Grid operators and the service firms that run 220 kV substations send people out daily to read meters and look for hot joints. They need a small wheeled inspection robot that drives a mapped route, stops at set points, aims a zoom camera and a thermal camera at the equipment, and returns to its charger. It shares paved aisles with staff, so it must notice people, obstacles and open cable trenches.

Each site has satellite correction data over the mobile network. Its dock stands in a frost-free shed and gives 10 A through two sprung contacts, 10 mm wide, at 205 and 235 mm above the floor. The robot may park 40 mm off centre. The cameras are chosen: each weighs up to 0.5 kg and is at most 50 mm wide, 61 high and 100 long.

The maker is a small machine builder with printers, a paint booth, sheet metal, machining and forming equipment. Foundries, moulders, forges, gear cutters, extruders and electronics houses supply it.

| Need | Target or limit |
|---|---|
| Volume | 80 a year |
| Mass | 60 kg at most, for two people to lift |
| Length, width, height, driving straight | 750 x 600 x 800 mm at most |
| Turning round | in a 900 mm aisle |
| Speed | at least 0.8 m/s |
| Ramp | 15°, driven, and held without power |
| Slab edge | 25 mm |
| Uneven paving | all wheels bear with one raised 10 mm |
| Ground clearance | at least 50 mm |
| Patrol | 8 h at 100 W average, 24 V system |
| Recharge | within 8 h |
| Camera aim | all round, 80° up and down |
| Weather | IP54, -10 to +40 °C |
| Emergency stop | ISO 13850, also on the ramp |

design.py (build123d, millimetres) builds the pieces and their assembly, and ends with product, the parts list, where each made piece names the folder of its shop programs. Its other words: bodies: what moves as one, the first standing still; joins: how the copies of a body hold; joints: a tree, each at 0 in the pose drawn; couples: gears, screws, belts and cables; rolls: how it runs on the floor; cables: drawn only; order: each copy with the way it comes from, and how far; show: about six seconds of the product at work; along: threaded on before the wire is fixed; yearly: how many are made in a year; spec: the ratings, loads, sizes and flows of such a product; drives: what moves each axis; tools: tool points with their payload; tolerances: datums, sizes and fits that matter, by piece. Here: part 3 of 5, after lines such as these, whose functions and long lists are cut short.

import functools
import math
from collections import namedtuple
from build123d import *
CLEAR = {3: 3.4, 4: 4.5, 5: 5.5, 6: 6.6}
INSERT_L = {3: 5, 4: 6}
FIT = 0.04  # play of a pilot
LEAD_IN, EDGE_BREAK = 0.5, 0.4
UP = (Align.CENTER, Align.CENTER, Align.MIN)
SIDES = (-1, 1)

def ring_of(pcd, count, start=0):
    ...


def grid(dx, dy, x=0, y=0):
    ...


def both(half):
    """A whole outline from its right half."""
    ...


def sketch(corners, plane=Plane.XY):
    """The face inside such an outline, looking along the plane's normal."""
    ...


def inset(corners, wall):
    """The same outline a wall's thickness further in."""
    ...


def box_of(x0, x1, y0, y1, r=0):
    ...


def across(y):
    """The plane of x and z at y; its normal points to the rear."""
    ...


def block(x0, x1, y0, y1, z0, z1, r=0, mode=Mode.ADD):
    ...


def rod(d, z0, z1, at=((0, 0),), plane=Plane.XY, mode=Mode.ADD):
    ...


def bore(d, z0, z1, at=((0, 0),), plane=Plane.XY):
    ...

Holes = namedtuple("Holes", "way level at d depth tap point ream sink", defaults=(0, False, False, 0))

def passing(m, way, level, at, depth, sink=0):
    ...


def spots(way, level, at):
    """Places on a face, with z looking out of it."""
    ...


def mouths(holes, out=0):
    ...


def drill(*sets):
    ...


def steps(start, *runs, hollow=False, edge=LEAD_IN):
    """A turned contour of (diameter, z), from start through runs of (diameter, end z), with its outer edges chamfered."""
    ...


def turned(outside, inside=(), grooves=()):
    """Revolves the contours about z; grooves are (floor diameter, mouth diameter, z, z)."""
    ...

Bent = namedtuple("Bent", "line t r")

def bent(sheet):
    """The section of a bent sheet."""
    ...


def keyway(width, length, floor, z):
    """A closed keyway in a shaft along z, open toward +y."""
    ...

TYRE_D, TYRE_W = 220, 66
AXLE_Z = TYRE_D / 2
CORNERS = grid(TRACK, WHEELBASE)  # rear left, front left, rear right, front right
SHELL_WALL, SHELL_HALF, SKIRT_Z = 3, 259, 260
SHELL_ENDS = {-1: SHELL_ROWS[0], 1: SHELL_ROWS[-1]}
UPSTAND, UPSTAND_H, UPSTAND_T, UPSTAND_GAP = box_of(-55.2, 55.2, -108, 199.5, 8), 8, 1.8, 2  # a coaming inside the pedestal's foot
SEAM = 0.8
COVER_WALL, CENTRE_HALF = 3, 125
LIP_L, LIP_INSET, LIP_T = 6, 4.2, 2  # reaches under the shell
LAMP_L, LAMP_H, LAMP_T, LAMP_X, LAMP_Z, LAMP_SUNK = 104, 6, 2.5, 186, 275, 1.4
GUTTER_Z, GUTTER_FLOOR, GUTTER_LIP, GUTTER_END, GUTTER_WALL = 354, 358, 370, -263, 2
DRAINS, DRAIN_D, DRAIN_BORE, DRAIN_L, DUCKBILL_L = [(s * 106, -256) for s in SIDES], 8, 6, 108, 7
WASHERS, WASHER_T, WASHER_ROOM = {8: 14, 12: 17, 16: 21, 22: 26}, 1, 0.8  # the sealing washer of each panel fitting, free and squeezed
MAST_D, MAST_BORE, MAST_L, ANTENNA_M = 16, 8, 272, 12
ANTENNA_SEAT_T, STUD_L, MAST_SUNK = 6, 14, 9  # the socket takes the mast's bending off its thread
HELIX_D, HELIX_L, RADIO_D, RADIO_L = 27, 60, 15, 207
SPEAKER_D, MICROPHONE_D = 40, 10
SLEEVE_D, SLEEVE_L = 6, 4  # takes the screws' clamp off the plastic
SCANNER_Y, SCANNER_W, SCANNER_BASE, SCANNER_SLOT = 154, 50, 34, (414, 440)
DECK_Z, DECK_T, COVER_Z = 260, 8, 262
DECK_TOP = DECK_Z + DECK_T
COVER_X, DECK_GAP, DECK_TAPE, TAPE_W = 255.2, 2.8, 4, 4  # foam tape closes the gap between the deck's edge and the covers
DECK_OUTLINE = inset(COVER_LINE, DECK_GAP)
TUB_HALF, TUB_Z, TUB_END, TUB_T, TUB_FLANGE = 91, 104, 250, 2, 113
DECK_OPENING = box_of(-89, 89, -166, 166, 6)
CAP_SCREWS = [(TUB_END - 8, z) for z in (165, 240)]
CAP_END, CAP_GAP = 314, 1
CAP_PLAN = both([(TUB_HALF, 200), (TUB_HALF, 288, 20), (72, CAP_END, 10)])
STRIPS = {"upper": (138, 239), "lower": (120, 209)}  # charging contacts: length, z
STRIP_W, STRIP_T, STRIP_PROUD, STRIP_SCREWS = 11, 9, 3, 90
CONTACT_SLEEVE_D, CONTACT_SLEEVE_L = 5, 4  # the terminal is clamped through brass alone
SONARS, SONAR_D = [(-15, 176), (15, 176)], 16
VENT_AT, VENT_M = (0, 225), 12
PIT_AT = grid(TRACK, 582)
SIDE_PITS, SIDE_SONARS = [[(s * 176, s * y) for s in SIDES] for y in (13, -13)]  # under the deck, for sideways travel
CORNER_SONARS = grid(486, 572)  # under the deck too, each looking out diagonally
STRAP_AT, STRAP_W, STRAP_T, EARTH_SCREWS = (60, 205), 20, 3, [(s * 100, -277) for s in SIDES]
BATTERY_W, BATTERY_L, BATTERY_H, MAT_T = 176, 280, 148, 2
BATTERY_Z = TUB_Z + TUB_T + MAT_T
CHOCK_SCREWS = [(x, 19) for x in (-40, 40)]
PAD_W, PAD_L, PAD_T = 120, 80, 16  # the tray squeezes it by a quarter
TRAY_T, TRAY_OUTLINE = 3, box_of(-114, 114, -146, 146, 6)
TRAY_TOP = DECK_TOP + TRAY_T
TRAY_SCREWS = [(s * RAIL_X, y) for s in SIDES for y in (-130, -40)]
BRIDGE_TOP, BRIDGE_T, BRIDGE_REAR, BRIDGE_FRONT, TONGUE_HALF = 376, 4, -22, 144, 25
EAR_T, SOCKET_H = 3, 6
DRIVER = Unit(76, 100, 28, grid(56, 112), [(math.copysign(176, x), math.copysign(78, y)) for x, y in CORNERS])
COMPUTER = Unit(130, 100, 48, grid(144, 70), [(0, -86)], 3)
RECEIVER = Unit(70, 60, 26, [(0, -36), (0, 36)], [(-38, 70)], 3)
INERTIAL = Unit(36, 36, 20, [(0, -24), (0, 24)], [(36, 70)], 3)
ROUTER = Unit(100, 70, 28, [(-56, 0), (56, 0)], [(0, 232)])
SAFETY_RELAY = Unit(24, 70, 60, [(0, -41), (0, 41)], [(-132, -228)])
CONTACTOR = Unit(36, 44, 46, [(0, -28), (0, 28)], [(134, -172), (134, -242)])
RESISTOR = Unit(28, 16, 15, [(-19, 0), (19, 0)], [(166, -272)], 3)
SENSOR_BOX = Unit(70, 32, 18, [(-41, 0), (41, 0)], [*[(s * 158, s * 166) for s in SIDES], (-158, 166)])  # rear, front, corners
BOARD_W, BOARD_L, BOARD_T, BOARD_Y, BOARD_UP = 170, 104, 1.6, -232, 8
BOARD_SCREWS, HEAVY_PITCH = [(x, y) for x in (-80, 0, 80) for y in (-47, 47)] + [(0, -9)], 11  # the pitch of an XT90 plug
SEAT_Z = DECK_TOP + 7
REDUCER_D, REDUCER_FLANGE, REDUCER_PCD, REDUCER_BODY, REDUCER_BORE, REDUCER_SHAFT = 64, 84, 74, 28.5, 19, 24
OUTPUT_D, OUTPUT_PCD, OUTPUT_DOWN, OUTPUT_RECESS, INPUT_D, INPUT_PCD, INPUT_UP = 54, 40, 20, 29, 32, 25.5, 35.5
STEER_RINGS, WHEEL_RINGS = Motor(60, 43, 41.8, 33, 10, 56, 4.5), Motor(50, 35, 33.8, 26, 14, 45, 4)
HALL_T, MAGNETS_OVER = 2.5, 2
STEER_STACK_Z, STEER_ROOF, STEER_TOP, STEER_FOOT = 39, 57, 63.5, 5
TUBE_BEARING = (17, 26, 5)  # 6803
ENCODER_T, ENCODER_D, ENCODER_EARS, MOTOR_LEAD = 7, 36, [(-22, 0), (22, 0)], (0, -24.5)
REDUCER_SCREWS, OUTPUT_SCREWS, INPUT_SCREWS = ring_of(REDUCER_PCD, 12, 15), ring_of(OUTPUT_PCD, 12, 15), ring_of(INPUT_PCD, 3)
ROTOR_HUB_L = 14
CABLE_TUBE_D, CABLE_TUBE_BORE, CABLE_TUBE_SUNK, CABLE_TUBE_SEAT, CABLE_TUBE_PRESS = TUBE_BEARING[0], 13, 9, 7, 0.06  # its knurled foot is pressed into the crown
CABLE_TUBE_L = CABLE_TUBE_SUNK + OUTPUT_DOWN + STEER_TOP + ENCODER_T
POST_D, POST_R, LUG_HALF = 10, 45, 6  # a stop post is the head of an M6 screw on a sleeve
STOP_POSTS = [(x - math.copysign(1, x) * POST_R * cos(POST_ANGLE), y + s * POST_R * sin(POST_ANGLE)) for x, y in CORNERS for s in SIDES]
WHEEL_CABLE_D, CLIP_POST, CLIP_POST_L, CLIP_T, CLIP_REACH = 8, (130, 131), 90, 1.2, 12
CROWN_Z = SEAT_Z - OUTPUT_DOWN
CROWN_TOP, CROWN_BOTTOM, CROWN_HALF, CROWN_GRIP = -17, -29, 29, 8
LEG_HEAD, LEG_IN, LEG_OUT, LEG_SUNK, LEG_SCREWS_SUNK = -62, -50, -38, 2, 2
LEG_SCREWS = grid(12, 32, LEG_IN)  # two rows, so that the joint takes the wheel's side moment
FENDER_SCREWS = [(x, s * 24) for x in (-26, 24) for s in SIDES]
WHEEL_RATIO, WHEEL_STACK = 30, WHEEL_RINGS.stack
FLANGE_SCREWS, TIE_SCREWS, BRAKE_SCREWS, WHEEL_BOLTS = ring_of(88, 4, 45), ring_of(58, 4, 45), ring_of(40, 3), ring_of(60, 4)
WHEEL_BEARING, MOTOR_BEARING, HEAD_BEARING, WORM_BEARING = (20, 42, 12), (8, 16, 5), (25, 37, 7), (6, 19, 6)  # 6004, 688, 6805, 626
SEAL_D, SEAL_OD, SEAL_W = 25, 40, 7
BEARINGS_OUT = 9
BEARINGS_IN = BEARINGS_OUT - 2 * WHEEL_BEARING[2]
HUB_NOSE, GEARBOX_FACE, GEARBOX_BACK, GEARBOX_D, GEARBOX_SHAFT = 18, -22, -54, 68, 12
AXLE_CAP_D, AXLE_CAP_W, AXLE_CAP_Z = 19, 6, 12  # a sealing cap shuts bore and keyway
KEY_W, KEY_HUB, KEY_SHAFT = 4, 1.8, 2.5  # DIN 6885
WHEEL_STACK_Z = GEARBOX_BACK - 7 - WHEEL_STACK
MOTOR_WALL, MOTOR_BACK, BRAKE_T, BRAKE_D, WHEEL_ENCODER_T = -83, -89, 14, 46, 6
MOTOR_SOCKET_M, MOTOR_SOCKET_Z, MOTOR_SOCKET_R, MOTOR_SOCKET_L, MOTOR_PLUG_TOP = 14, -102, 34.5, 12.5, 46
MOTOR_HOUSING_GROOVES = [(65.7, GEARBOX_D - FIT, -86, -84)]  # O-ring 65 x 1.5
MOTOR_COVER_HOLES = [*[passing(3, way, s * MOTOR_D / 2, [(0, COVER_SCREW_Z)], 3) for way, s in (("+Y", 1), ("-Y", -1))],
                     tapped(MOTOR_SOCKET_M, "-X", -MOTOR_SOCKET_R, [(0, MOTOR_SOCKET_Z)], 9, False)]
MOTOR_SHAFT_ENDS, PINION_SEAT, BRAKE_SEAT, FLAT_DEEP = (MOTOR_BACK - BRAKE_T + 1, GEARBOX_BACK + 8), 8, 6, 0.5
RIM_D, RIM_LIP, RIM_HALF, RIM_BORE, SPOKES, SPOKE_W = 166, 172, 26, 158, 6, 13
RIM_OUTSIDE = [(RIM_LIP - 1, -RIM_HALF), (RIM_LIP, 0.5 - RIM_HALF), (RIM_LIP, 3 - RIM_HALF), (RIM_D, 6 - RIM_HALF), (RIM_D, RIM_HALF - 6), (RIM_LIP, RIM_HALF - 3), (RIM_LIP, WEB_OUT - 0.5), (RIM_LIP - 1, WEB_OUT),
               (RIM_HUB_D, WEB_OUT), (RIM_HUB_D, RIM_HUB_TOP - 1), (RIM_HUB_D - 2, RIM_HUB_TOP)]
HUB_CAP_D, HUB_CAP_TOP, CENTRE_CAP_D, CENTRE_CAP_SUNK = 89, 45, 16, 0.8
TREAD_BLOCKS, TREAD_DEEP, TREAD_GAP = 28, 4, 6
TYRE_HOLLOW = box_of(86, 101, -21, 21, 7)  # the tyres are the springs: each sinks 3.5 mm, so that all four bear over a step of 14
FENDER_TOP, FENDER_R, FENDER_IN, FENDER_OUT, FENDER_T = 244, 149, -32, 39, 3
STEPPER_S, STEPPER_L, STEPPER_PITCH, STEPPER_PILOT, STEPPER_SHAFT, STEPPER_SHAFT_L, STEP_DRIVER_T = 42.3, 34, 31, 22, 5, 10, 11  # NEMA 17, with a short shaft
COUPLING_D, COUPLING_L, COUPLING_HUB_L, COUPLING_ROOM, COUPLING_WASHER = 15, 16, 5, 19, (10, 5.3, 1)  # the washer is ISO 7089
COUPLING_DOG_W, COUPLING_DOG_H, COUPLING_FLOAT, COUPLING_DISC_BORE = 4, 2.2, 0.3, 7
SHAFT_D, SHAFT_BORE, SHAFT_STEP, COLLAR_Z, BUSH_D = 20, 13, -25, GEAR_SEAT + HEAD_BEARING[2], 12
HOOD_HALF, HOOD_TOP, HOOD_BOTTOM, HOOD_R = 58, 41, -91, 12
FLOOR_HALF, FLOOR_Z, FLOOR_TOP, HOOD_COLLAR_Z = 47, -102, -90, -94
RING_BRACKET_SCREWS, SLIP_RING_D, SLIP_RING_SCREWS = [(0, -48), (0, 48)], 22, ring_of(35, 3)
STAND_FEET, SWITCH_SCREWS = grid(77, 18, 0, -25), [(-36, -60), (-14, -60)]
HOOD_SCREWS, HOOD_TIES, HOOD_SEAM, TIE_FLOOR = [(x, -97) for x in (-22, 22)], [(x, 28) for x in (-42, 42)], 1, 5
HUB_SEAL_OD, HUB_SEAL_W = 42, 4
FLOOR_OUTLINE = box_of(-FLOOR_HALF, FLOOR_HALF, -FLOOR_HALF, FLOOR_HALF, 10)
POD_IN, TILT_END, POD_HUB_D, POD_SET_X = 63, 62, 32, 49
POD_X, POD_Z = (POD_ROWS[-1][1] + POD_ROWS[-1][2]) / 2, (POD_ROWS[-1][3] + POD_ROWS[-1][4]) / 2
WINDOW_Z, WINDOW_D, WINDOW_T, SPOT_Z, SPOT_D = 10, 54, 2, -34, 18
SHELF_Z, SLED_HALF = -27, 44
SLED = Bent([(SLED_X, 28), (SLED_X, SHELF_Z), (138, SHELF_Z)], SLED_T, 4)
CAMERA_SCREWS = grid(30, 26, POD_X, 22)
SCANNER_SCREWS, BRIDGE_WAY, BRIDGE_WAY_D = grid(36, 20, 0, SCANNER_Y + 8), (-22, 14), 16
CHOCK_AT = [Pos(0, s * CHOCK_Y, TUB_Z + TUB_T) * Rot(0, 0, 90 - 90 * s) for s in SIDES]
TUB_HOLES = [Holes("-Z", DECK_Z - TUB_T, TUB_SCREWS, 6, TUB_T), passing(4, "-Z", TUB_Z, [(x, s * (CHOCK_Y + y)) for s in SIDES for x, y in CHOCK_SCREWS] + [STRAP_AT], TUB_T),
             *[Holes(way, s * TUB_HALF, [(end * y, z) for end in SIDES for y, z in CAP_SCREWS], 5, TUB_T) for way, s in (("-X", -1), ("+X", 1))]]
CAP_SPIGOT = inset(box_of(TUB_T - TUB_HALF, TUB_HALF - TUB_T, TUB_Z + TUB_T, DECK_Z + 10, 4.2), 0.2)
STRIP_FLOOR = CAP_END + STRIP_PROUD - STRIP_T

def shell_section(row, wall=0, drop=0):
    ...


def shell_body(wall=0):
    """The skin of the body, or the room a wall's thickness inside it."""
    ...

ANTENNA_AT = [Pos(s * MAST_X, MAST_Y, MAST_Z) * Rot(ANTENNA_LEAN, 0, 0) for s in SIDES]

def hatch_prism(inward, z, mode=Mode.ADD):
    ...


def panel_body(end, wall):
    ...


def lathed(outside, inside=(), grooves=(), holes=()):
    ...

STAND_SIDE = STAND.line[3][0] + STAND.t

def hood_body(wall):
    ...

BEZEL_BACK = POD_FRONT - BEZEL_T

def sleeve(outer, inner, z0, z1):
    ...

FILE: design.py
def make_shaft_seal():
    """Its air side is on z = 0."""
    with BuildPart() as seal:
        lip, case = SEAL_D / 2, SEAL_OD / 2
        revolve(sketch([(lip + 1, 0), (case, 0), (case, SEAL_W), (case - 2, SEAL_W), (case - 2, 2), (lip + 3, 2), (lip + 3, 6), (lip + 1, 6), (lip, 5), (lip, 4.5), (lip + 1, 3)], Plane.XZ), Axis.Z)
    return seal.part


def make_v_ring(shaft):
    """Its lip lies on z = 0."""
    with BuildPart() as ring:
        r = shaft / 2 - 0.6
        revolve(sketch([(r, -7), (r + 5, -7), (r + 5, -3.6), (r + 1.6, -3.2), (r + 5, -0.6), (r + 4.2, 0), (r + 3.4, 0), (r, -2.8)], Plane.XZ), Axis.Z)
    return ring.part


def make_o_ring():
    with BuildPart() as ring:
        Torus(65 / 2 + 0.75 + 0.35, 0.75)
    return ring.part


def make_hub_seal():
    """Its air side is on z = 0."""
    with BuildPart() as seal:
        lip, case, w = POD_HUB_D / 2, HUB_SEAL_OD / 2 + 0.2, HUB_SEAL_W
        revolve(sketch([(lip + 1, 0), (case, 0), (case, w), (case - 1.4, w), (case - 1.4, 1.2), (lip + 2, 1.2), (lip + 1, w - 0.5), (lip, w - 0.8), (lip, w - 1.3)], Plane.XZ), Axis.Z)
    return seal.part


def make_axle_cap():
    return lathed(steps(0, (AXLE_CAP_D + 0.3, AXLE_CAP_W)), [(AXLE_CAP_D - 3, 0), (AXLE_CAP_D - 3, AXLE_CAP_W - 1.5), (0, AXLE_CAP_W - 1.5), (0, AXLE_CAP_W)])


def make_centre_cap():
    with BuildPart() as cap:
        revolve(sketch([(0, 0), (CENTRE_CAP_D / 2, 0), (CENTRE_CAP_D / 2, 2.5, 1.6), (0, 2.5)], Plane.XZ), Axis.Z)
    return cap.part


MOTOR_SOCKET_STUD, MOTOR_PLUG_FOOT = 6, 4.5


def make_motor_socket():
    """Its flange has an O-ring."""
    return lathed(steps(-MOTOR_SOCKET_STUD, (MOTOR_SOCKET_M, 0), (17, 3), (MOTOR_SOCKET_M, MOTOR_SOCKET_L), edge=0.3))


def make_motor_plug():
    return lathed(steps(MOTOR_PLUG_FOOT, (19, 18), (17, 36), (15, MOTOR_PLUG_TOP)),
                  [(MOTOR_SOCKET_M, MOTOR_PLUG_FOOT), (MOTOR_SOCKET_M, MOTOR_SOCKET_L), (0, MOTOR_SOCKET_L), (0, MOTOR_PLUG_TOP)])


def make_drain_hose():
    """The lips at its end open under a little water, and keep dust and spray out; drawn shut."""
    neck = DRAIN_L - DUCKBILL_L
    with BuildPart() as hose:
        rod(DRAIN_D, 0, DRAIN_L)
        extrude(sketch(both([(DRAIN_D, 0), (DRAIN_D, neck - DUCKBILL_L), (0.5, DRAIN_L)]), Plane.XZ), DRAIN_D, both=True, mode=Mode.INTERSECT)
        bore(DRAIN_BORE, 0, neck)
    return hose.part


def make_cable_seal():
    """As stretched over its cable."""
    return lathed(steps(0, (CABLE_TUBE_BORE + 0.7, 8)), [(WHEEL_CABLE_D, 0), (WHEEL_CABLE_D, 8)])


def make_bridge_grommet():
    return lathed(steps(-BRIDGE_T - 2, (BRIDGE_WAY_D + 2, -BRIDGE_T), (BRIDGE_WAY_D, 0), (BRIDGE_WAY_D + 4, 2), edge=0), steps(-BRIDGE_T - 2, (12, 2), hollow=True))


def make_edge_trim(t):
    """On an edge along x, with the sheet toward +y and its underside on z = 0."""
    with BuildPart() as trim:
        extrude(sketch([(6, 0), (0, 0), (0, t), (6, t), (6, t + 1.2), (-1.2, t + 1.2, 1.2), (-1.2, -1.2, 1.2), (6, -1.2)], Plane.YZ), 78, both=True)
    return trim.part


def make_cable_bush(hole, inside):
    return lathed(steps(-8, (hole + 0.3, 0), (hole + 3, 1.5), edge=0.3), steps(-8, (inside, 1.5), hollow=True, edge=0.3))


def make_sealing_washer(m):
    return sleeve(WASHERS[m], m, 0, WASHER_T)


def make_spacer_sleeve():
    return lathed(steps(0, (SLEEVE_D, SLEEVE_L), edge=0.3), steps(0, (4.3, SLEEVE_L), hollow=True, edge=0))


def make_stop_sleeve():
    return sleeve(POST_D, 6.4, 0, DECK_Z - CROWN_Z)


def make_contact_sleeve():
    return sleeve(CONTACT_SLEEVE_D, 3.2, 0, CONTACT_SLEEVE_L)


def make_hole_plug():
    """With two barbs."""
    return lathed([(7.6, -6), (9.4, -4.5), (8, -4.5), (9.4, -2.5), (8.4, -2.5), (8.4, -0.5), (7.4, 0)])


# ---- Drives; the reducer is drawn output down, about its seat


def make_reducer_housing():
    with BuildPart() as housing:
        turned(steps(1 - OUTPUT_DOWN, (REDUCER_D, DECK_TOP - SEAT_Z), (REDUCER_FLANGE, 0), (REDUCER_D, REDUCER_BODY)),
               steps(1 - OUTPUT_DOWN, (OUTPUT_D + 0.9, -2), (REDUCER_SHAFT + 0.9, REDUCER_BODY), hollow=True, edge=0))
        bore(3.5, DECK_TOP - SEAT_Z, 0, REDUCER_SCREWS)
    return housing.part


REDUCER_OUTPUT_THREADS = Holes("-Z", -OUTPUT_DOWN, OUTPUT_SCREWS, 3, 4.5)
REDUCER_INPUT_THREADS = Holes("+Z", INPUT_UP, ring_of(INPUT_PCD, 6), 3, 4.5)


def make_reducer_output():
    return lathed(steps(-OUTPUT_DOWN, (OUTPUT_D, -2.3)), steps(-OUTPUT_DOWN, (OUTPUT_RECESS, 1 - OUTPUT_DOWN), (REDUCER_SHAFT + 0.9, -2.3), hollow=True, edge=0), holes=[REDUCER_OUTPUT_THREADS])


def make_reducer_input():
    return lathed(steps(-OUTPUT_DOWN - 1, (REDUCER_SHAFT, REDUCER_BODY + 0.4), (INPUT_D, INPUT_UP), edge=0), [(REDUCER_BORE, -OUTPUT_DOWN - 1), (REDUCER_BORE, INPUT_UP)], holes=[REDUCER_INPUT_THREADS])


def make_stator(motor):
    """Stack, end windings and, on top, the ring of Hall sensors."""
    top = motor.stack + motor.turns + HALL_T
    with BuildPart() as stator:
        turned(steps(-motor.turns, (motor.turns_d, 0), (motor.d, motor.stack), (motor.turns_d, top), edge=0.3),
               steps(-motor.turns, (motor.bore + 2.6, 0), (motor.bore, motor.stack), (motor.bore + 1, top), hollow=True, edge=0))
        with Locations((0, 0, -motor.turns)):
            with PolarLocations((motor.turns_d + motor.bore) / 4, 18):
                Box(8, 0.8, motor.turns - 1, align=UP, mode=Mode.SUBTRACT)
    return stator.part


def make_rotor(motor):
    top = motor.stack + MAGNETS_OVER
    return lathed(steps(-MAGNETS_OVER, (motor.rotor_d, top), edge=0), steps(-MAGNETS_OVER, (motor.rotor_bore, top), hollow=True, edge=0.3))


HUB_WALL, HUB_SET_Z = 3, 4


def make_encoder(d, shaft, ears):
    with BuildPart() as encoder:
        rod(d, 0, ENCODER_T)
        with BuildSketch():
            SlotCenterToCenter(2 * ears[1][0], 7)
        extrude(amount=EAR_T)
        bore(shaft + 2 * HUB_WALL + 0.8, 0, ENCODER_T)
        drill(passing(3, "+Y", d / 2, [(0, HUB_SET_Z)], d / 2))  # lets the key reach the hub
        bore(CLEAR[3], 0, EAR_T, ears)
    return encoder.part


def hub_thread(shaft):
    return Holes("+Y", shaft / 2 + HUB_WALL, [(0, HUB_SET_Z)], 3, HUB_WALL + 0.4)


def make_encoder_hub(shaft):
    return lathed(steps(0.5, (shaft + 2 * HUB_WALL, ENCODER_T), edge=0), steps(0.5, (shaft + FIT / 2, ENCODER_T), hollow=True, edge=0), holes=[hub_thread(shaft)])


CARRIER_D, SUN_D, SUN_END, WHEEL_KEY_L, WHEEL_KEY_Z = 30, 16, -39, 20, -9


def make_gearbox_housing():
    with BuildPart() as housing:
        turned(steps(GEARBOX_BACK - 2, (WHEEL_RINGS.d, GEARBOX_BACK), (GEARBOX_D, GEARBOX_FACE), (WHEEL_BEARING[1] - FIT, GEARBOX_FACE + 2)),
               steps(GEARBOX_BACK - 2, (SUN_D + 0.2, SUN_END - 5.1), (CARRIER_D + 0.2, GEARBOX_FACE - 1.9), (SUN_D + 0.2, GEARBOX_FACE + 2), hollow=True, edge=0))
        bore(CLEAR[4], GEARBOX_BACK, GEARBOX_FACE, TIE_SCREWS)
    return housing.part


def make_gearbox_output():
    """Its keyway opens toward +y."""
    with BuildPart() as output:
        turned(steps(SUN_END + 0.1, (CARRIER_D, GEARBOX_FACE - 2), (SUN_D, GEARBOX_FACE + 2), (GEARBOX_SHAFT, 2)))
        keyway(KEY_W, WHEEL_KEY_L, GEARBOX_SHAFT / 2 - KEY_SHAFT, WHEEL_KEY_Z)
    return output.part


def flatted(d, z0, z1):
    """The room for a shaft with one flat, toward +y."""
    with BuildPart() as hole:
        rod(d, z0, z1)
        block(-d, d, d / 2 - FLAT_DEEP + FIT / 2, d, z0, z1, mode=Mode.SUBTRACT)
    return hole.part


def make_gearbox_input():
    with BuildPart() as sun:
        turned(steps(GEARBOX_BACK - 1, (SUN_D, SUN_END - 5), (CARRIER_D, SUN_END), edge=0))
        add(flatted(PINION_SEAT, GEARBOX_BACK, MOTOR_SHAFT_ENDS[1] + 1), mode=Mode.SUBTRACT)
        bore(PINION_SEAT + 0.6, GEARBOX_BACK - 1, GEARBOX_BACK)
    return sun.part


BRAKE_BACK, BRAKE_DISC_Z = MOTOR_BACK - BRAKE_T, MOTOR_BACK - 5


def make_brake():
    with BuildPart() as brake:
        turned(steps(BRAKE_BACK, (BRAKE_D, MOTOR_BACK)), steps(BRAKE_BACK, (12.2, BRAKE_DISC_Z - 0.2), (32.4, BRAKE_DISC_Z + 3.2), (12.2, MOTOR_BACK), hollow=True, edge=0))
        bore(CLEAR[3], BRAKE_BACK, MOTOR_BACK, BRAKE_SCREWS)
    return brake.part


def make_brake_disc():
    with BuildPart() as disc:
        turned(steps(BRAKE_DISC_Z - 4, (12, BRAKE_DISC_Z), (32, BRAKE_DISC_Z + 3), (12, MOTOR_BACK - 1), edge=0))
        add(flatted(BRAKE_SEAT, BRAKE_BACK, MOTOR_BACK), mode=Mode.SUBTRACT)
    return disc.part


def make_wheel_encoder():
    with BuildPart() as encoder:
        rod(BRAKE_D, BRAKE_BACK - WHEEL_ENCODER_T, BRAKE_BACK)
        bore(7, BRAKE_BACK - 2.5, BRAKE_BACK)
        bore(CLEAR[3], BRAKE_BACK - WHEEL_ENCODER_T, BRAKE_BACK, BRAKE_SCREWS)
    return encoder.part


def make_encoder_magnet():
    return lathed(steps(MOTOR_SHAFT_ENDS[0] - 3, (6, MOTOR_SHAFT_ENDS[0]), edge=0))


def make_tyre():
    r, half = TYRE_D / 2, TYRE_W / 2
    seat = [(d / 2 - 2 * (d == RIM_D), z) for d, z in RIM_OUTSIDE[2:6]]  # 2.5 per cent under the rim
    section = [*seat, (RIM_LIP / 2 + 1, RIM_HALF + 1), (r - 16, half, 14), (r - 2, half - 2, 9), (r, 12, 80), (r, -12, 80), (r - 2, 2 - half, 9), (r - 16, -half, 14), (RIM_LIP / 2 + 1, -RIM_HALF - 1)]
    with BuildPart() as tyre:
        revolve(sketch(section, Plane.XZ), Axis.Z)
        revolve(sketch(TYRE_HOLLOW, Plane.XZ), Axis.Z, mode=Mode.SUBTRACT)
        bore(3, 0, RIM_LIP / 2 + 4, plane=Plane.XZ)  # the hollow's vent, shut by the rim
        for s in SIDES:
            revolve(sketch(box_of(r - TREAD_DEEP, r + 1, s * 9 - 2, s * 9 + 2), Plane.XZ), Axis.Z, mode=Mode.SUBTRACT)
        for phase, z0, z1, deep in ((0, 9, half + 1, TREAD_DEEP + 1), (0.5, -half - 1, -9, TREAD_DEEP + 1), (0.25, -9, 9, TREAD_DEEP - 1)):
            with Locations((0, 0, (z0 + z1) / 2)):
                with PolarLocations(r, TREAD_BLOCKS, 360 / TREAD_BLOCKS * phase):
                    Box(2 * deep, TREAD_GAP, z1 - z0, mode=Mode.SUBTRACT)
    return tyre.part


STEPPER_SCREWS = grid(STEPPER_PITCH, STEPPER_PITCH)


def stepper_block(z0, z1):
    with BuildPart() as body:
        block(-STEPPER_S / 2, STEPPER_S / 2, -STEPPER_S / 2, STEPPER_S / 2, z0, z1)
        chamfer(body.edges().filter_by(Axis.Z), 3.5)
        bore(CLEAR[3], z0, z1, STEPPER_SCREWS)
    return body.part


def make_stepper():
    with BuildPart() as motor:
        add(stepper_block(-STEPPER_L, 0))
        rod(STEPPER_PILOT, 0, 2)
        bore(STEPPER_SHAFT + 0.1, 4 - STEPPER_L, 2)
    return motor.part


def make_stepper_shaft():
    with BuildPart() as shaft:
        turned(steps(5 - STEPPER_L, (STEPPER_SHAFT, STEPPER_SHAFT_L), edge=0.3))
        block(STEPPER_SHAFT / 2 - FLAT_DEEP, 5, -5, 5, STEPPER_SHAFT_L - 7, STEPPER_SHAFT_L, mode=Mode.SUBTRACT)
    return shaft.part


def make_stepper_driver():
    return stepper_block(-STEPPER_L - STEP_DRIVER_T, -STEPPER_L)


COUPLING_THREAD = Holes("+Y", COUPLING_D / 2, [(0, COUPLING_HUB_L / 2)], 3, (COUPLING_D - STEPPER_SHAFT) / 2 + 0.6)


def make_coupling_hub():
    """Its back is on z = 0, and its two dogs lie along y."""
    top = COUPLING_HUB_L + COUPLING_DOG_H
    with BuildPart() as hub:
        block(-COUPLING_DOG_W / 2, COUPLING_DOG_W / 2, -COUPLING_D, COUPLING_D, 0, top)
        chamfer(hub.edges().filter_by(Axis.Y).group_by(Axis.Z)[-1], EDGE_BREAK)
        rod(COUPLING_D, 0, top, mode=Mode.INTERSECT)
        rod(COUPLING_D, 0, COUPLING_HUB_L)
        drill(Holes("-Z", 0, [(0, 0)], STEPPER_SHAFT, top, sink=STEPPER_SHAFT + 0.6), COUPLING_THREAD)
    return hub.part


def make_coupling_disc():
    """Its two slots cross."""
    half = COUPLING_L / 2 - COUPLING_HUB_L - COUPLING_FLOAT
    with BuildPart() as disc:
        rod(COUPLING_D, -half, half)
        bore(COUPLING_DISC_BORE, -half, half)
        block(-COUPLING_D, COUPLING_D, -COUPLING_DOG_W / 2, COUPLING_DOG_W / 2, -half, COUPLING_DOG_H - half, mode=Mode.SUBTRACT)
        block(-COUPLING_DOG_W / 2, COUPLING_DOG_W / 2, -COUPLING_D, COUPLING_D, half - COUPLING_DOG_H, half, mode=Mode.SUBTRACT)
    return disc.part


def make_washer(outside, inside, thick):  # ISO 7089
    return sleeve(outside, inside, 0, thick)


SLIP_RING_L, SLIP_RING_UP = 24, 14


def make_slip_ring():
    with BuildPart() as ring:
        turned(steps(-SLIP_RING_L, (SLIP_RING_D, -EAR_T), (44, 0), edge=0))
        bore(8, -16, 0)
        bore(CLEAR[3], -EAR_T, 0, SLIP_RING_SCREWS)
    return ring.part


def make_slip_ring_rotor():
    return lathed(steps(-15.5, (7.8, SLIP_RING_UP), edge=0.3))


def make_drive_sleeve():
    """Soft, so that the spindle turns the slip ring without loading its bearings."""
    return sleeve(SHAFT_BORE + 0.4, 7.4, SLIP_RING_UP - 6, SLIP_RING_UP)


# ---- Electronics, with the keyed sockets on top of each box
DRIVER_SOCKETS = {"wheel": (0, 38), "steering": (-20, 38), "encoder": (20, 38), "supply": (0, -38), "bus in": (-22, -38), "bus out": (22, -38)}
COMPUTER_SOCKETS = {"supply": (0, -40), "drivers": (-54, -40), "rear sensors": (-36, -40), "relay": (-18, -40), "corner sensors": (18, -40), "battery": (36, -40), "front sensors": (54, -40), "router": (54, 40), "receiver": (-54, 40),
                    "inertial": (38, 40), "scanner": (-38, 40), "head": (22, 40), "pan": (-22, 40), "speaker": (-7, 40), "microphone": (7, 40)}
RECEIVER_SOCKETS = {"data": (-16, -20), "left": (-24, 18), "right": (10, -10)}
ROUTER_SOCKETS = {"left": (-40, -24), "right": (40, -24), "data": (14, -24), "supply": (-14, -24)}
RELAY_SOCKETS = {"button": (0, -28), "second coil": (0, -14), "first coil": (0, 0), "supply": (0, 14), "state": (-6, 28), "drivers": (6, 28)}
CONTACTOR_SOCKETS = {"in": (0, -14), "coil": (10, 0), "out": (0, 14)}
RESISTOR_SOCKETS = {"out": (-7, 0), "in": (7, 0)}
SENSOR_SOCKETS = {"near sonar": (-28, -9), "bus": (-14, -9), "far sonar": (0, -9), "side pit": (14, -9), "side sonar": (28, -9),
                  "far pit": (-21, 9), "far lamp": (-7, 9), "near lamp": (7, 9), "near pit": (21, 9)}


def boxed(unit, sockets, fins=0):
    with BuildPart() as box:
        block(-unit.w / 2, unit.w / 2, -unit.l / 2, unit.l / 2, 0, unit.h, 3)
        for x, y in unit.screws:
            block(*sorted((x + math.copysign(5, x), 0) if abs(x) > unit.w / 2 else (x - 5, x + 5)), *sorted((y + math.copysign(5, y), 0) if abs(y) > unit.l / 2 else (y - 5, y + 5)), 0, EAR_T, 2)
        bore(CLEAR[unit.m], 0, EAR_T, unit.screws)
        with Locations(*[(x, y, unit.h) for x, y in sockets.values()]):
            Box(11, 9, SOCKET_H, align=UP)
        for k in range(fins):
            x = (k - (fins - 1) / 2) * (unit.w - 8) / (fins - 1)
            block(x - 1, x + 1, -unit.l / 4, unit.l / 4, unit.h, unit.h + SOCKET_H)
    return box.part


def make_servo_driver():
    return boxed(DRIVER, DRIVER_SOCKETS, 9)


def make_computer():
    return boxed(COMPUTER, COMPUTER_SOCKETS, 15)


def make_receiver():
    return boxed(RECEIVER, RECEIVER_SOCKETS)


def make_inertial_unit():
    return boxed(INERTIAL, {"data": (0, 0)})


def make_router():
    return boxed(ROUTER, ROUTER_SOCKETS)


def make_safety_relay():
    return boxed(SAFETY_RELAY, RELAY_SOCKETS)


def make_contactor():
    return boxed(CONTACTOR, CONTACTOR_SOCKETS)


def make_resistor():
    return boxed(RESISTOR, RESISTOR_SOCKETS)


def make_sensor_box():
    return boxed(SENSOR_BOX, SENSOR_SOCKETS)


POLE_X, POLE_Y, POLE_Z, BATTERY_DATA_X, MAIN_FUSE_H = 12, -156, 122, 32, 18
PLUS_POLE = Holes("+Z", POLE_Z, [(POLE_X, POLE_Y)], 6, 10)


def make_battery():
    with BuildPart() as battery:
        block(-BATTERY_W / 2, BATTERY_W / 2, -BATTERY_L / 2, BATTERY_L / 2, 0, BATTERY_H)
        fillet(battery.edges(), 4)
        block(-2 * POLE_X, BATTERY_DATA_X + 8, POLE_Y - 10, -BATTERY_L / 2, POLE_Z - 30, POLE_Z)
        rod(10, POLE_Z, POLE_Z + SOCKET_H, [(BATTERY_DATA_X, POLE_Y)])
        drill(PLUS_POLE)
        block(-45, 45, -BATTERY_L / 2 - 30, -BATTERY_L / 2 + 6, 50, 62, 6)  # the handle by which it slides out of the tail
        block(-37, 37, -BATTERY_L / 2 - 22, -BATTERY_L / 2, 50, 62, 3, mode=Mode.SUBTRACT)
    return battery.part


def make_main_fuse():
    return lathed(steps(-8, (PLUS_POLE.d, 0), (18, MAIN_FUSE_H), edge=0.3))

def make_earth_strap():
    """Hangs from the tub by its eye, and trails on the ground."""
    line = [(0, 8), (0, -16), (TUB_Z - 14, -45), (TUB_Z - STRAP_T, -85)]
    with BuildPart() as strap:
        extrude(sketch(bent(Bent([(y, -down) for down, y in line], STRAP_T, 8)), Plane.YZ), STRAP_W / 2, both=True)
        bore(CLEAR[4], -STRAP_T, 0)
    return strap.part


TERMINAL_T, TERMINAL_L, TAG_L = 0.8, 16, 24


def make_earth_tag():
    with BuildPart() as tag:
        rod(19, 0, TERMINAL_T)
        block(-TAG_L, 0, -3, 3, 0, TERMINAL_T)
        bore(ANTENNA_M + 0.5, 0, TERMINAL_T)
        rod(4.6, -TAG_L, -15, [(0, 2.4)], Plane.YZ)
    return tag.part


def make_ring_terminal():
    with BuildPart() as terminal:
        with BuildSketch():
            SlotCenterPoint((-4, 0), (0, 0), 6)
            Circle(CLEAR[3] / 2, mode=Mode.SUBTRACT)
        extrude(amount=TERMINAL_T)
        rod(4.6, -TERMINAL_L, -7, [(0, 2.4)], Plane.YZ)
    return terminal.part


SCANNER_THREADS = Holes("-Z", 0, [(x, y - SCANNER_Y) for x, y in SCANNER_SCREWS], 4, 8)


def make_scanner():
    with BuildPart() as scanner:
        block(-SCANNER_W / 2, SCANNER_W / 2, -SCANNER_W / 2, SCANNER_W / 2, 0, SCANNER_BASE, 5)
        turned([(SCANNER_W - 1, SCANNER_BASE), (SCANNER_W - 5, 63), (SCANNER_W - 3, 63), (SCANNER_W - 3, 68), (SCANNER_W - 7, 70)])
        drill(SCANNER_THREADS)
    return scanner.part


SONAR_L = 20


def make_sonar():
    return lathed([(SONAR_D, -SONAR_L), (SONAR_D, 0), (SONAR_D + 4, 0), (SONAR_D + 3, 1.5), (SONAR_D - 3, 1.5), (SONAR_D - 3, 1)])


PIT_STUD, PIT_DIP = 16, 30


def make_hung_sensor(dip):
    """Hangs from z = 0 and looks along +y, so many degrees down."""
    with BuildPart() as sensor:
        with Locations(Pos(0, 4, -12) * Rot(-90 - dip, 0, 0)):
            Cylinder(7, 22)
            with Locations((0, 0, 11)):
                Cylinder(5, 2, mode=Mode.SUBTRACT)
        split(bisect_by=Plane.XY.offset(-2), keep=Keep.BOTTOM)
        turned(steps(-10, (10, -3), (14, -WASHER_ROOM), (8, PIT_STUD), edge=0))
    return sensor.part


def make_lamp():
    with BuildPart() as lamp:
        block(-LAMP_L / 2, LAMP_L / 2, -LAMP_H / 2, LAMP_H / 2, 0, LAMP_T)
        chamfer(lamp.faces().sort_by(Axis.Z)[-1].edges(), 0.8)
    return lamp.part


def make_vent():
    return lathed(steps(-11, (VENT_M, WASHER_ROOM), (17, 6), edge=0.3))


def make_hood_vent():
    return lathed(steps(-9, (8, WASHER_ROOM), (14, 3.5), edge=0.3))


SPEAKER_T, MICROPHONE_T, MEMBRANE_T = 5.5, 5, 1


def make_speaker():
    return lathed([(22, -SPEAKER_T), (22, -3), (SPEAKER_D, -2), (SPEAKER_D, 0), (SPEAKER_D - 5, 0), (14, -1.5)])


def make_microphone():
    return lathed(steps(-MEMBRANE_T - MICROPHONE_T, (MICROPHONE_D, -MEMBRANE_T), edge=0.3))


def make_microphone_membrane():
    return lathed(steps(-MEMBRANE_T, (MICROPHONE_D + 10, 0), edge=0))


STOP_M, STOP_L, STOP_RISE, STOP_STROKE, SWITCH_M, SWITCH_L = 16, 34, 16, 4, 22, 30


def make_stop_button():
    return lathed(steps(-STOP_L, (14, -9.5), (STOP_M, WASHER_ROOM), (21, 3), edge=0), [(0, -STOP_L), (0, -6), (10.1, -6), (10.1, 3)])


def make_stop_head():
    with BuildPart() as head:
        revolve(sketch([(0, STOP_STROKE - 6), (5, STOP_STROKE - 6), (5, 3 + STOP_STROKE), (14, 3 + STOP_STROKE), (14, STOP_RISE - 2, 3), (0, STOP_RISE)], Plane.XZ), Axis.Z)
    return head.part


def make_power_button():
    return lathed([(18, -SWITCH_L), (18, -16), (SWITCH_M, -16), (SWITCH_M, WASHER_ROOM), (26, WASHER_ROOM), (26, 1.6), (22, 2.8), (17, 2.8), (17, 2), (16, 2), (16, 2.6)])


def make_helical_antenna():
    with BuildPart() as antenna:
        revolve(sketch([(ANTENNA_M / 2, 0), (MAST_D / 2 + 1, 0), (HELIX_D / 2, 4), (HELIX_D / 2, HELIX_L, 3), (0, HELIX_L), (0, 11), (ANTENNA_M / 2, 11)], Plane.XZ), Axis.Z)
    return antenna.part


RADIO_FOOT = 34


def make_radio_foot():
    with BuildPart() as foot:
        turned(steps(-STUD_L, (ANTENNA_M, 0), (MAST_D, 14), (11, 18), (RADIO_D, 27), (12, RADIO_FOOT)))
    return foot.part


def make_radio_antenna():
    with BuildPart() as antenna:
        revolve(sketch([(0, RADIO_FOOT), (RADIO_D / 2, RADIO_FOOT), (RADIO_D / 2, RADIO_L, 4), (0, RADIO_L)], Plane.XZ), Axis.Z)
    return antenna.part


SWITCH_T, SWITCH_HALF = 12, 16


def make_head_switch():
    """Drawn in its place on the tilt stand."""
    (rear, z), (front, _) = SWITCH_SCREWS
    with BuildPart() as switch:
        block(STAND_SIDE, STAND_SIDE + SWITCH_T, rear - 6, front + 6, z - SWITCH_HALF, z + SWITCH_HALF, 1)
        bore(CLEAR[3], STAND_SIDE, STAND_SIDE + SWITCH_T, SWITCH_SCREWS, Plane.YZ)
    return switch.part


CAMERA_FOOT, CAMERA_BACK = SHELF_Z + SLED.t, -6
CAMERA_THREADS = Holes("-Z", CAMERA_FOOT, [(x - POD_X, y) for x, y in CAMERA_SCREWS], 3, 6)


def camera(half, top, front, lens):
    with BuildPart() as body:
        block(-half, half, CAMERA_BACK, front, CAMERA_FOOT, top, 3)
        rod(lens, 3 - BEZEL_BACK, -front, [(0, WINDOW_Z)], Plane.XZ)
        bore(lens - 6, 3 - BEZEL_BACK, 5 - BEZEL_BACK, [(0, WINDOW_Z)], Plane.XZ)
        drill(CAMERA_THREADS)
    return body.part


def make_zoom_camera():
    return camera(25, 38, 72, 44)


def make_thermal_camera():
    return camera(23, 34, 48, 40)


def make_window():
    return lathed(steps(0, (WINDOW_D, WINDOW_T), edge=0))


SPOT_L = 16


def make_spot_lamp():
    return lathed(steps(-SPOT_L, (SPOT_D, 0), (SPOT_D + 3, 1.5)))


# ---- Foam tape in the seams, as laid; each seam squeezes it by 25 to 40 per cent

LIP_TAPE, HATCH_TAPE, PEDESTAL_TAPE, SEAM_TAPE, SCANNER_TAPE, CHOCK_TAPE = {-1: 1.6, 1: 2}, 1.2, 3, 1.5, 2, 3


def make_deck_seal():
    with BuildPart() as tape:
        extrude(sketch(inset(DECK_OUTLINE, -DECK_TAPE), Plane.XY.offset(COVER_Z)), DECK_TOP - COVER_Z)
        extrude(sketch(DECK_OUTLINE, Plane.XY.offset(DECK_Z)), DECK_T, mode=Mode.SUBTRACT)
    return tape.part


def make_cap_seal():
    """One loop: round the cap's shoulder and along its rim."""
    shoulder, rim = TUB_END + CAP_GAP, Plane.XY.offset(DECK_Z - CAP_GAP)
    with BuildPart() as tape:
        extrude(sketch(CAP_PLAN, rim), SEAM_TAPE)
        extrude(sketch(inset(CAP_PLAN, COVER_WALL), rim), SEAM_TAPE, mode=Mode.SUBTRACT)
        split(bisect_by=across(shoulder - SEAM_TAPE), keep=Keep.BOTTOM)
        with BuildPart():
            extrude(sketch(inset(CAP_SPIGOT, -TUB_T - 0.2), across(shoulder)), SEAM_TAPE)
            extrude(sketch(CAP_SPIGOT, across(shoulder)), SEAM_TAPE, mode=Mode.SUBTRACT)
            split(bisect_by=rim, keep=Keep.BOTTOM)
    return tape.part


def make_panel_seal(end):
    """On a corner panel's edge, against hatch or nose; drawn from x = 0."""
    edge = CENTRE_HALF + SEAM
    with BuildPart() as wall:
        add(panel_body(end, 0.5))
        add(panel_body(end, COVER_WALL + 0.5), mode=Mode.SUBTRACT)
        block(edge, edge + 5, *sorted((SHELL_ENDS[end][0] + end * SEAM, end * 400)), DECK_TOP, 400, mode=Mode.INTERSECT)
    with BuildPart() as tape:
        extrude(Pos(-edge, 0, 0) * wall.faces().sort_by(Axis.X)[0], HATCH_TAPE, dir=(1, 0, 0))
    return tape.part


def make_hood_seal(x0, x1, z0, z1):
    """The stretch of the hood's seam that lies in this box."""
    with BuildPart() as tape:
        add(hood_body(0.2))
        add(hood_body(0.2 + TAPE_W), mode=Mode.SUBTRACT)
        bore(HUB_SEAL_OD + 0.4, -HOOD_HALF, HOOD_HALF, plane=Plane.YZ)
        block(x0, x1, HOOD_SEAM / 2 - SEAM_TAPE, HOOD_SEAM / 2, z0, z1, mode=Mode.INTERSECT)
    return tape.part


def make_scanner_seal():
    inside = [(SCANNER_W - 1, SCANNER_BASE), (SCANNER_W - 1 - 4 * TAPE_W / 29, SCANNER_BASE + TAPE_W)]
    return lathed([(d + 2 * SCANNER_TAPE, z) for d, z in inside], inside)


def make_chock_pad():
    with BuildPart() as pad:
        block(-50, 50, -CHOCK_TAPE, 0, 10, 40)
    return pad.part


def lip_tape(end, x0, x1):
    row = SHELL_ENDS[end]
    with BuildPart() as tape:
        extrude(sketch(shell_section(row, LIP_INSET - LIP_TAPE[end]), across(row[0])), end * TAPE_W)
        extrude(sketch(shell_section(row, LIP_INSET), across(row[0])), 20, both=True, mode=Mode.SUBTRACT)
        block(x0, x1, -400, 400, DECK_TOP, 400, mode=Mode.INTERSECT)
    return tape.part


def make_front_seal():
    return lip_tape(1, -SHELL_HALF, SHELL_HALF)


def make_right_rear_seal():
    return lip_tape(-1, CENTRE_HALF + 2, SHELL_HALF)


def make_left_rear_seal():
    return lip_tape(-1, -SHELL_HALF, -CENTRE_HALF - 2)


def make_hatch_seal():
    with BuildPart() as tape:
        hatch_prism(-HATCH_TAPE, GUTTER_Z)
        hatch_prism(0, GUTTER_Z, Mode.SUBTRACT)
        add(shell_body(0.2), mode=Mode.INTERSECT)
        add(shell_body(0.2 + TAPE_W), mode=Mode.SUBTRACT)
    return tape.part


def make_pedestal_seal():
    """Round the upstand, so that its squeeze doesn't depend on the height of shell or pedestal."""
    with BuildPart() as tape:
        extrude(sketch(inset(UPSTAND, -PEDESTAL_TAPE), Plane.XY.offset(350)), 60)
        extrude(sketch(UPSTAND, Plane.XY.offset(350)), 60, mode=Mode.SUBTRACT)
        add(Pos(0, 0, UPSTAND_H - 1) * shell_body(), mode=Mode.INTERSECT)
        add(Pos(0, 0, UPSTAND_H - 1 - TAPE_W) * shell_body(), mode=Mode.SUBTRACT)
    return tape.part


def make_floor_seal():
    with BuildPart() as tape:
        extrude(sketch(inset(FLOOR_OUTLINE, -SEAM_TAPE), Plane.XY.offset(HOOD_COLLAR_Z)), TAPE_W)
        extrude(sketch(FLOOR_OUTLINE, Plane.XY.offset(HOOD_COLLAR_Z)), TAPE_W, mode=Mode.SUBTRACT)
    return tape.part


# ================================================================ Putting it together

AT, BODIES, JOINS = {}, {"frame": []}, []  # the places of each piece's copies, what moves as one, what is joined
HOME = Location()
FLIP = Rot(180, 0, 0)


def vector(v):
    return [round(c, 4) + 0.0 for c in v]


def point(frame, *p):
    return vector((frame * Pos(*p)).position)


def way(frame, *v):
    return vector((frame * Pos(*v)).position - frame.position)


def copy(name, place, body="frame"):
    AT.setdefault(name, []).append(place)
    BODIES.setdefault(body, []).append(f"{name}-{len(AT[name])}")
    return BODIES[body][-1]


def last(name):
    return f"{name}-{len(AT[name])}"


def put(copies, frame=HOME, come=(0, 0, 1), travel=0):
    """One step of the order: these copies come from that side of the frame."""
    return {"put": copies, "from": way(frame, *come), "travel": travel} if travel else {"put": copies}


def fit(name, place, body="frame", travel=0, come=(0, 0, 1), **joins):
    """A step that puts a new copy in its place; press=other and the like join it to that copy."""
    new = copy(name, place, body)
    JOINS.extend([new, other, kind] for kind, other in joins.items())
    return put([new], place, come, travel)


def fit_all(name, places, body="frame", travel=30, **joins):
    return put([fit(name, place, body, **joins)["put"][0] for place in places], places[0], travel=travel)


def screws(name, frame, face, level, at, body="frame", travel=None, **joins):
    """Screws or inserts whose heads bear on that level, and look the way the face does."""
    length = int(name.split("x")[-1].split(",")[0])
    return fit_all(name, [frame * spot for spot in spots(face, level, at)], body, travel or length + 6, **joins)


def aside(name, steps, frame, come, travel):
    """Builds a group on the bench, then brings it in."""
    return [{"group": name, "steps": steps}, put([f"@{name}"], frame, come, travel)]


def inserts(m, frame, face, level, at, owner, body="frame"):
    return screws(f"Insert M{m}x{INSERT_L[m]}", frame, face, level, at, body, press=owner)


def bearing(name, place, housing, shaft, body, turning, come):
    """Both rings in one step; the shaft may follow later. Without a housing, the outer ring is only shut in."""
    outer, inner = copy(f"{name} outer ring", place, body), copy(f"{name} inner ring", place, turning)
    JOINS.extend([ring, seat, "press"] for ring, seat in ((outer, housing), (inner, shaft)) if seat)
    return put([outer, inner], place, (0, 0, come), 60)


def encoder(name, place, shaft_d, body, turning):
    return [put([copy(name, place, body), copy(f"{name} hub", place, turning)], place, travel=50), screws("Set screw M3x3", place, *hub_thread(shaft_d)[:3], turning, 20)]


def unit_places(unit, z):
    return [Pos(x, y, z) * Rot(0, 0, 180 * (y < 0 and len(unit.at) > 1)) for x, y in unit.at]


def mount(name, unit, z, screw):
    places = unit_places(unit, z)
    return [fit_all(name, places, travel=120), fit_all(screw, [place * Pos(x, y, EAR_T) for place in places for x, y in unit.screws], travel=70)]


# ---- Chassis
TAIL = Rot(0, 0, 180)
ENDS = [TAIL, HOME]
BOARD_AT = Pos(0, BOARD_Y, DECK_TOP + BOARD_UP)
STRIP_AT = {name: Pos(0, -STRIP_FLOOR, z) * Rot(90, 0, 0) for name, (_, z) in STRIPS.items()}
TERMINAL_AT = {name: place * Pos(-STRIP_SCREWS / 2, 0, -CONTACT_SLEEVE_L) * Rot(0, 180, 0) for name, place in STRIP_AT.items()}
SONAR_AT = [[end * spot for spot in spots("+Y", CAP_END, SONARS)] for end in ENDS]
CAP_SIDES = (("-X", -1), ("+X", 1))
CLIP_AT = [Pos(x, y, DECK_TOP + CLIP_POST_L) * Rot(0, 0, 180 * (x < 0)) for x, y in grid(2 * CLIP_POST[0], 2 * CLIP_POST[1])]
EARTH_AT = [Pos(x, y, DECK_TOP) * Rot(0, 0, 180 * (x > 0)) for x, y in EARTH_SCREWS]
TAG_AT = [mast * Pos(0, 0, -MAST_SUNK - ANTENNA_SEAT_T) * Rot(0, 0, 90 - 40 * s) * FLIP for s, mast in zip(SIDES, ANTENNA_AT)]


def end_cap(name, frame, sonars):
    steps = [fit(name, frame)]
    steps += [inserts(4, frame, face, s * (TUB_HALF - TUB_T), CAP_SCREWS, last(name)) for face, s in CAP_SIDES]
    steps += [fit_all("Ultrasonic sensor", sonars, glue=last(name)), fit("Cap seal", frame, travel=40, come=(0, -1, 0), glue=last(name))]
    if frame is TAIL:
        for strip_name, place in STRIP_AT.items():
            lug = TERMINAL_AT[strip_name]
            steps += [fit(f"{strip_name.title()} charging strip", place, travel=20, glue=last(name)), fit("Contact sleeve", lug * FLIP, travel=80, come=(0, 0, -1)), fit("Ring terminal", lug, travel=80),
                      fit("Cap screw M3x10", lug * Pos(0, 0, TERMINAL_T), travel=80), fit("Cap screw M3x8", place * Pos(STRIP_SCREWS / 2, 0, -COVER_WALL) * FLIP, travel=80)]
    else:
        vent = spots("+Y", CAP_END, [VENT_AT])[0]
        steps += [fit("Sealing washer 12", vent, travel=20), fit("Vent", vent, travel=20), fit("Thin nut M12x1", vent * Pos(0, 0, -COVER_WALL) * FLIP, travel=80)]
    return aside(name.lower(), steps, frame, (0, 1, 0), 30) + [screws("Button screw M4x8", frame, face, s * TUB_HALF, CAP_SCREWS) for face, s in CAP_SIDES]


def chock(k):
    place = CHOCK_AT[k]
    steps = [fit("Battery chock", place), fit("Chock pad", place, travel=10, come=(0, -1, 0), glue=last("Battery chock"))]
    return [*aside(f"chock {k + 1}", steps, place, (0, 1, 0), 200), screws("Button screw M4x8", place, "-Z", -TUB_T, CHOCK_SCREWS)]


def trim(name, y, z, sheet):
    """Guards the cables from the sheet's edges at y and -y; the sheet lies toward +y of the first."""
    return [fit(name, end * Pos(0, y, z), travel=10, come=(0, -1, 0), glue=sheet) for end in ENDS]


def chassis():
    deck = [fit("Deck", HOME, glue="Tub-1"), fit("Deck seal", HOME, travel=20, glue="Deck-1"), *trim("Deck trim", DECK_OPENING[2][1], DECK_Z, "Deck-1")]
    strap = [fit("Earth strap", Pos(*STRAP_AT, TUB_Z), travel=10, come=(0, 0, -1)), screws("Button screw M4x12", HOME, "-Z", TUB_Z - STRAP_T, [STRAP_AT]), fit("Nut M4", Pos(*STRAP_AT, TUB_Z + TUB_T), travel=180)]
    studs = PIT_AT + SIDE_PITS + SIDE_SONARS + CORNER_SONARS
    return [fit("Tub", HOME), fit("Battery mat", Pos(0, 0, TUB_Z + TUB_T), travel=180, glue="Tub-1"), *chock(1), *strap, *aside("deck", deck, HOME, (0, 0, 1), 20),
            screws("Cap screw M5x8", HOME, *TUB_HOLES[0][:3]), *end_cap("Front cap", HOME, SONAR_AT[1]),
            fit_all("Stop sleeve", spots("-Z", DECK_Z, STOP_POSTS), travel=20), screws("Cap screw M6x12", HOME, "-Z", CROWN_Z, STOP_POSTS),
            fit_all("Sealing washer 8", spots("-Z", DECK_Z, studs)), put([copy("Pit sensor", Pos(x, y, DECK_Z) * Rot(0, 0, 180 * (y < 0))) for x, y in PIT_AT], come=(0, 0, -1), travel=30),
            put([copy(name, Pos(x, y, DECK_Z) * Rot(0, 0, math.copysign(90, -x))) for name, at in (("Pit sensor", SIDE_PITS), ("Side sonar", SIDE_SONARS)) for x, y in at], come=(0, 0, -1), travel=30),
            put([copy("Side sonar", Pos(x, y, DECK_Z) * Rot(0, 0, -math.copysign(90 - math.copysign(45, y), x))) for x, y in CORNER_SONARS], come=(0, 0, -1), travel=30),
            fit_all("Thin nut M8", [Pos(x, y, DECK_TOP) for x, y in studs])]


def battery():
    """It slides in from the tail, and out again with only the tail cap and one chock off."""
    tray = [fit("Tray", HOME), fit("Battery pad", Pos(0, 0, DECK_TOP - PAD_T), travel=20, come=(0, 0, -1), glue="Tray-1"), *trim("Tray trim", TRAY_OUTLINE[0][1], DECK_TOP, "Tray-1")]
    pack = [fit("Battery", Pos(0, 0, BATTERY_Z)), fit("Main fuse", Pos(POLE_X, POLE_Y, BATTERY_Z + POLE_Z), travel=20)]
    return [*aside("tray", tray, HOME, (0, 0, 1), 40), screws("Cap screw M5x8", HOME, "+Z", TRAY_TOP, TRAY_SCREWS),
            *aside("battery", pack, HOME, (0, -1, 0), 480), *chock(0), *end_cap("Tail cap", TAIL, SONAR_AT[0])]


def electronics():
    return [*mount("Computer", COMPUTER, TRAY_TOP, "Cap screw M3x6"), *mount("RTK receiver", RECEIVER, TRAY_TOP, "Cap screw M3x6"), *mount("Inertial unit", INERTIAL, TRAY_TOP, "Cap screw M3x6"),
            *mount("Servo driver", DRIVER, DECK_TOP, "Cap screw M4x10"), *mount("Router", ROUTER, DECK_TOP, "Cap screw M4x10"), *mount("Safety relay", SAFETY_RELAY, DECK_TOP, "Cap screw M4x10"),
            *mount("Contactor", CONTACTOR, DECK_TOP, "Cap screw M4x10"), *mount("Sensor box", SENSOR_BOX, DECK_TOP, "Cap screw M4x10"), *mount("Precharge resistor", RESISTOR, DECK_TOP, "Cap screw M3x8"),
            fit_all("Ring terminal", EARTH_AT), fit_all("Cap screw M3x6", [place * Pos(0, 0, TERMINAL_T) for place in EARTH_AT]),
            fit_all("Standoff", [BOARD_AT * Pos(x, y, -BOARD_UP) for x, y in BOARD_SCREWS]), fit("Power board", BOARD_AT, travel=80), screws("Cap screw M3x6", BOARD_AT, "+Z", BOARD_T, BOARD_SCREWS)]


def clips():
    return [fit_all("Clip post", [place * Pos(0, 0, -CLIP_POST_L) for place in CLIP_AT], travel=100), fit_all("Cable clip", CLIP_AT),
            fit_all("Button screw M4x8", [place * Pos(0, 0, 2 * CLIP_T) for place in CLIP_AT])]


# ---- Corner modules
CORNER_NAMES = ["rear left", "front left", "rear right", "front right"]
ARM_AT = [Pos(x, y, 0) * Rot(0, 0, 180 * (x < 0)) for x, y in CORNERS]  # x outward
SEAT_AT = [Pos(x, y, SEAT_Z) * Rot(0, 0, 180 * (y < 0)) for x, y in CORNERS]  # the leads face the driver
AXLE_AT = [arm * Pos(0, 0, AXLE_Z) * Rot(0, 90, 0) for arm in ARM_AT]


def steering(k):
    name, seat, crown = CORNER_NAMES[k], SEAT_AT[k], ARM_AT[k] * Pos(0, 0, CROWN_Z)
    arm, rotor, hub = f"{name} arm", f"{name} steering rotor", seat * Pos(0, 0, INPUT_UP)
    steps = [put([copy("Steering reducer housing", seat), copy("Steering reducer output", seat, arm), copy("Steering reducer input", seat, rotor)], travel=40)]
    steps += [fit("Rotor hub", hub, rotor, 20), screws("Cap screw M3x18", hub, "+Z", ROTOR_HUB_L, INPUT_SCREWS, rotor),
              fit("Steering motor rotor", seat * Pos(0, 0, STEER_STACK_Z), rotor, 30, glue=last("Rotor hub"))]
    housing = [fit("Steering housing", seat), fit("Steering motor stator", seat * Pos(0, 0, STEER_STACK_Z), travel=70, come=(0, 0, -1), glue=last("Steering housing"))]
    steps += [*aside(f"{name} stator", housing, seat, (0, 0, 1), 70), screws("Cap screw M3x18", seat, "+Z", STEER_FOOT, REDUCER_SCREWS, travel=80)]
    side = "Left" if CORNERS[k][0] < 0 else "Right"
    fork = [fit("Crown", crown, arm), fit("Leg", AXLE_AT[k], arm, 20, (1, 0, 0)), screws("Cap screw M6x20", crown, "+Z", CROWN_TOP - LEG_SCREWS_SUNK, LEG_SCREWS, arm),
            fit(f"{side} fender", Pos(*CORNERS[k], 0), arm, 90), screws("Button screw M3x8", crown, "+Z", CROWN_TOP + FENDER_T, FENDER_SCREWS, arm),
            fit("Crown V-ring", crown * Pos(0, 0, 1), arm, 20, press=last("Crown")), fit("Cable tube", crown * Pos(0, 0, -CABLE_TUBE_SUNK), arm, 20, press=last("Crown")),
            fit("Cable seal", crown, arm, 100, press=last("Cable tube"))]
    top = seat * Pos(0, 0, STEER_TOP)
    return steps + [*aside(arm, fork, HOME, (0, 0, -1), 110), screws("Cap screw M3x12", crown, "-Z", -CROWN_GRIP, OUTPUT_SCREWS, arm, 50),
                    bearing("Tube bearing", top * Pos(0, 0, -TUBE_BEARING[2]), last("Steering housing"), last("Cable tube"), "frame", arm, 1),
                    *encoder("Steering encoder", top, CABLE_TUBE_D, "frame", arm), screws("Cap screw M3x8", top, "+Z", EAR_T, ENCODER_EARS),
                    fit("Tube bush", crown * Pos(0, 0, CABLE_TUBE_L - CABLE_TUBE_SUNK), arm, 12, press=last("Cable tube"))]


def wheel_drive(k):
    name, at, n = CORNER_NAMES[k], AXLE_AT[k], k + 1
    arm, wheel, rotor = f"{name} arm", f"{name} wheel", f"{name} wheel rotor"
    keyed, inward = at * Rot(0, 0, -90), (0, 0, -1)
    stack = at * Pos(0, 0, WHEEL_STACK_Z + WHEEL_STACK) * FLIP
    gearbox = [put([copy("Wheel gearbox housing", at, arm), copy("Wheel gearbox output", keyed, wheel), copy("Wheel gearbox input", at, rotor)]),
               fit("Key 4x20", keyed * Pos(0, GEARBOX_SHAFT / 2 - KEY_SHAFT, WHEEL_KEY_Z), wheel, 10, (0, 1, 0), press=last("Wheel gearbox output"))]
    shaft = [fit("Motor shaft", at, rotor), fit("Wheel motor rotor", stack, rotor, 50, glue=last("Motor shaft"))]
    motor = [fit("Motor housing", at, arm), bearing("Motor bearing", at * Pos(0, 0, MOTOR_WALL - MOTOR_BEARING[2]), last("Motor housing"), last("Motor shaft"), arm, rotor, 1),
             fit("Wheel motor stator", stack, arm, 40, inward, glue=last("Motor housing")), *aside(rotor, shaft, at, (0, 0, 1), 60)]
    outlet = at * mouths(MOTOR_COVER_HOLES[2])[0]
    cover = [fit("Motor cover", at, arm), fit("Motor socket", outlet, arm, 12)]
    steps = [fit("Hub housing", at, arm), fit("Shaft seal", at * Pos(0, 0, HUB_NOSE) * FLIP, arm, 15, inward, press=last("Hub housing")),
             *[bearing("Wheel bearing", at * Pos(0, 0, z), last("Hub housing"), f"Axle-{n}", arm, wheel, -1) for z in (BEARINGS_OUT - WHEEL_BEARING[2], BEARINGS_IN)],
             fit("Bore circlip 42", at * Pos(0, 0, BEARINGS_IN) * FLIP, arm, 40, snap=last("Hub housing")), fit("Axle", at, wheel, 50), fit("Shaft circlip 20", at * Pos(0, 0, BEARINGS_IN) * FLIP, wheel, 40, snap=last("Axle")),
             *aside(f"{name} gearbox", gearbox, at, inward, 60), *aside(f"{name} motor", motor, at, inward, 30), screws("Cap screw M4x75", at, "-Z", MOTOR_BACK, TIE_SCREWS, arm),
             put([copy("Brake", at, arm), copy("Brake disc", at, rotor)], at, inward, 30), fit("Encoder magnet", at, rotor, 10, inward, glue=last("Motor shaft")),
             fit("Wheel encoder", at, arm, 10, inward), screws("Button screw M3x25", at, "-Z", BRAKE_BACK - WHEEL_ENCODER_T, BRAKE_SCREWS, arm),
             fit("O-ring", at * Pos(0, 0, sum(MOTOR_HOUSING_GROOVES[0][2:]) / 2), arm, 40, inward), *aside(f"{name} cover", cover, at, inward, 50),
             *[screws("Button screw M3x6", at, *holes[:3], arm) for holes in MOTOR_COVER_HOLES[:2]], fit("Axle cap", at * Pos(0, 0, AXLE_CAP_Z), wheel, 30, press=last("Axle"))]
    return [*aside(f"{name} drive", steps, at, (0, 0, 1), 170), screws("Cap screw M5x16", at, "+Z", LEG_OUT + 7, FLANGE_SCREWS, arm, 90), fit("Motor plug", outlet, arm, 15)]
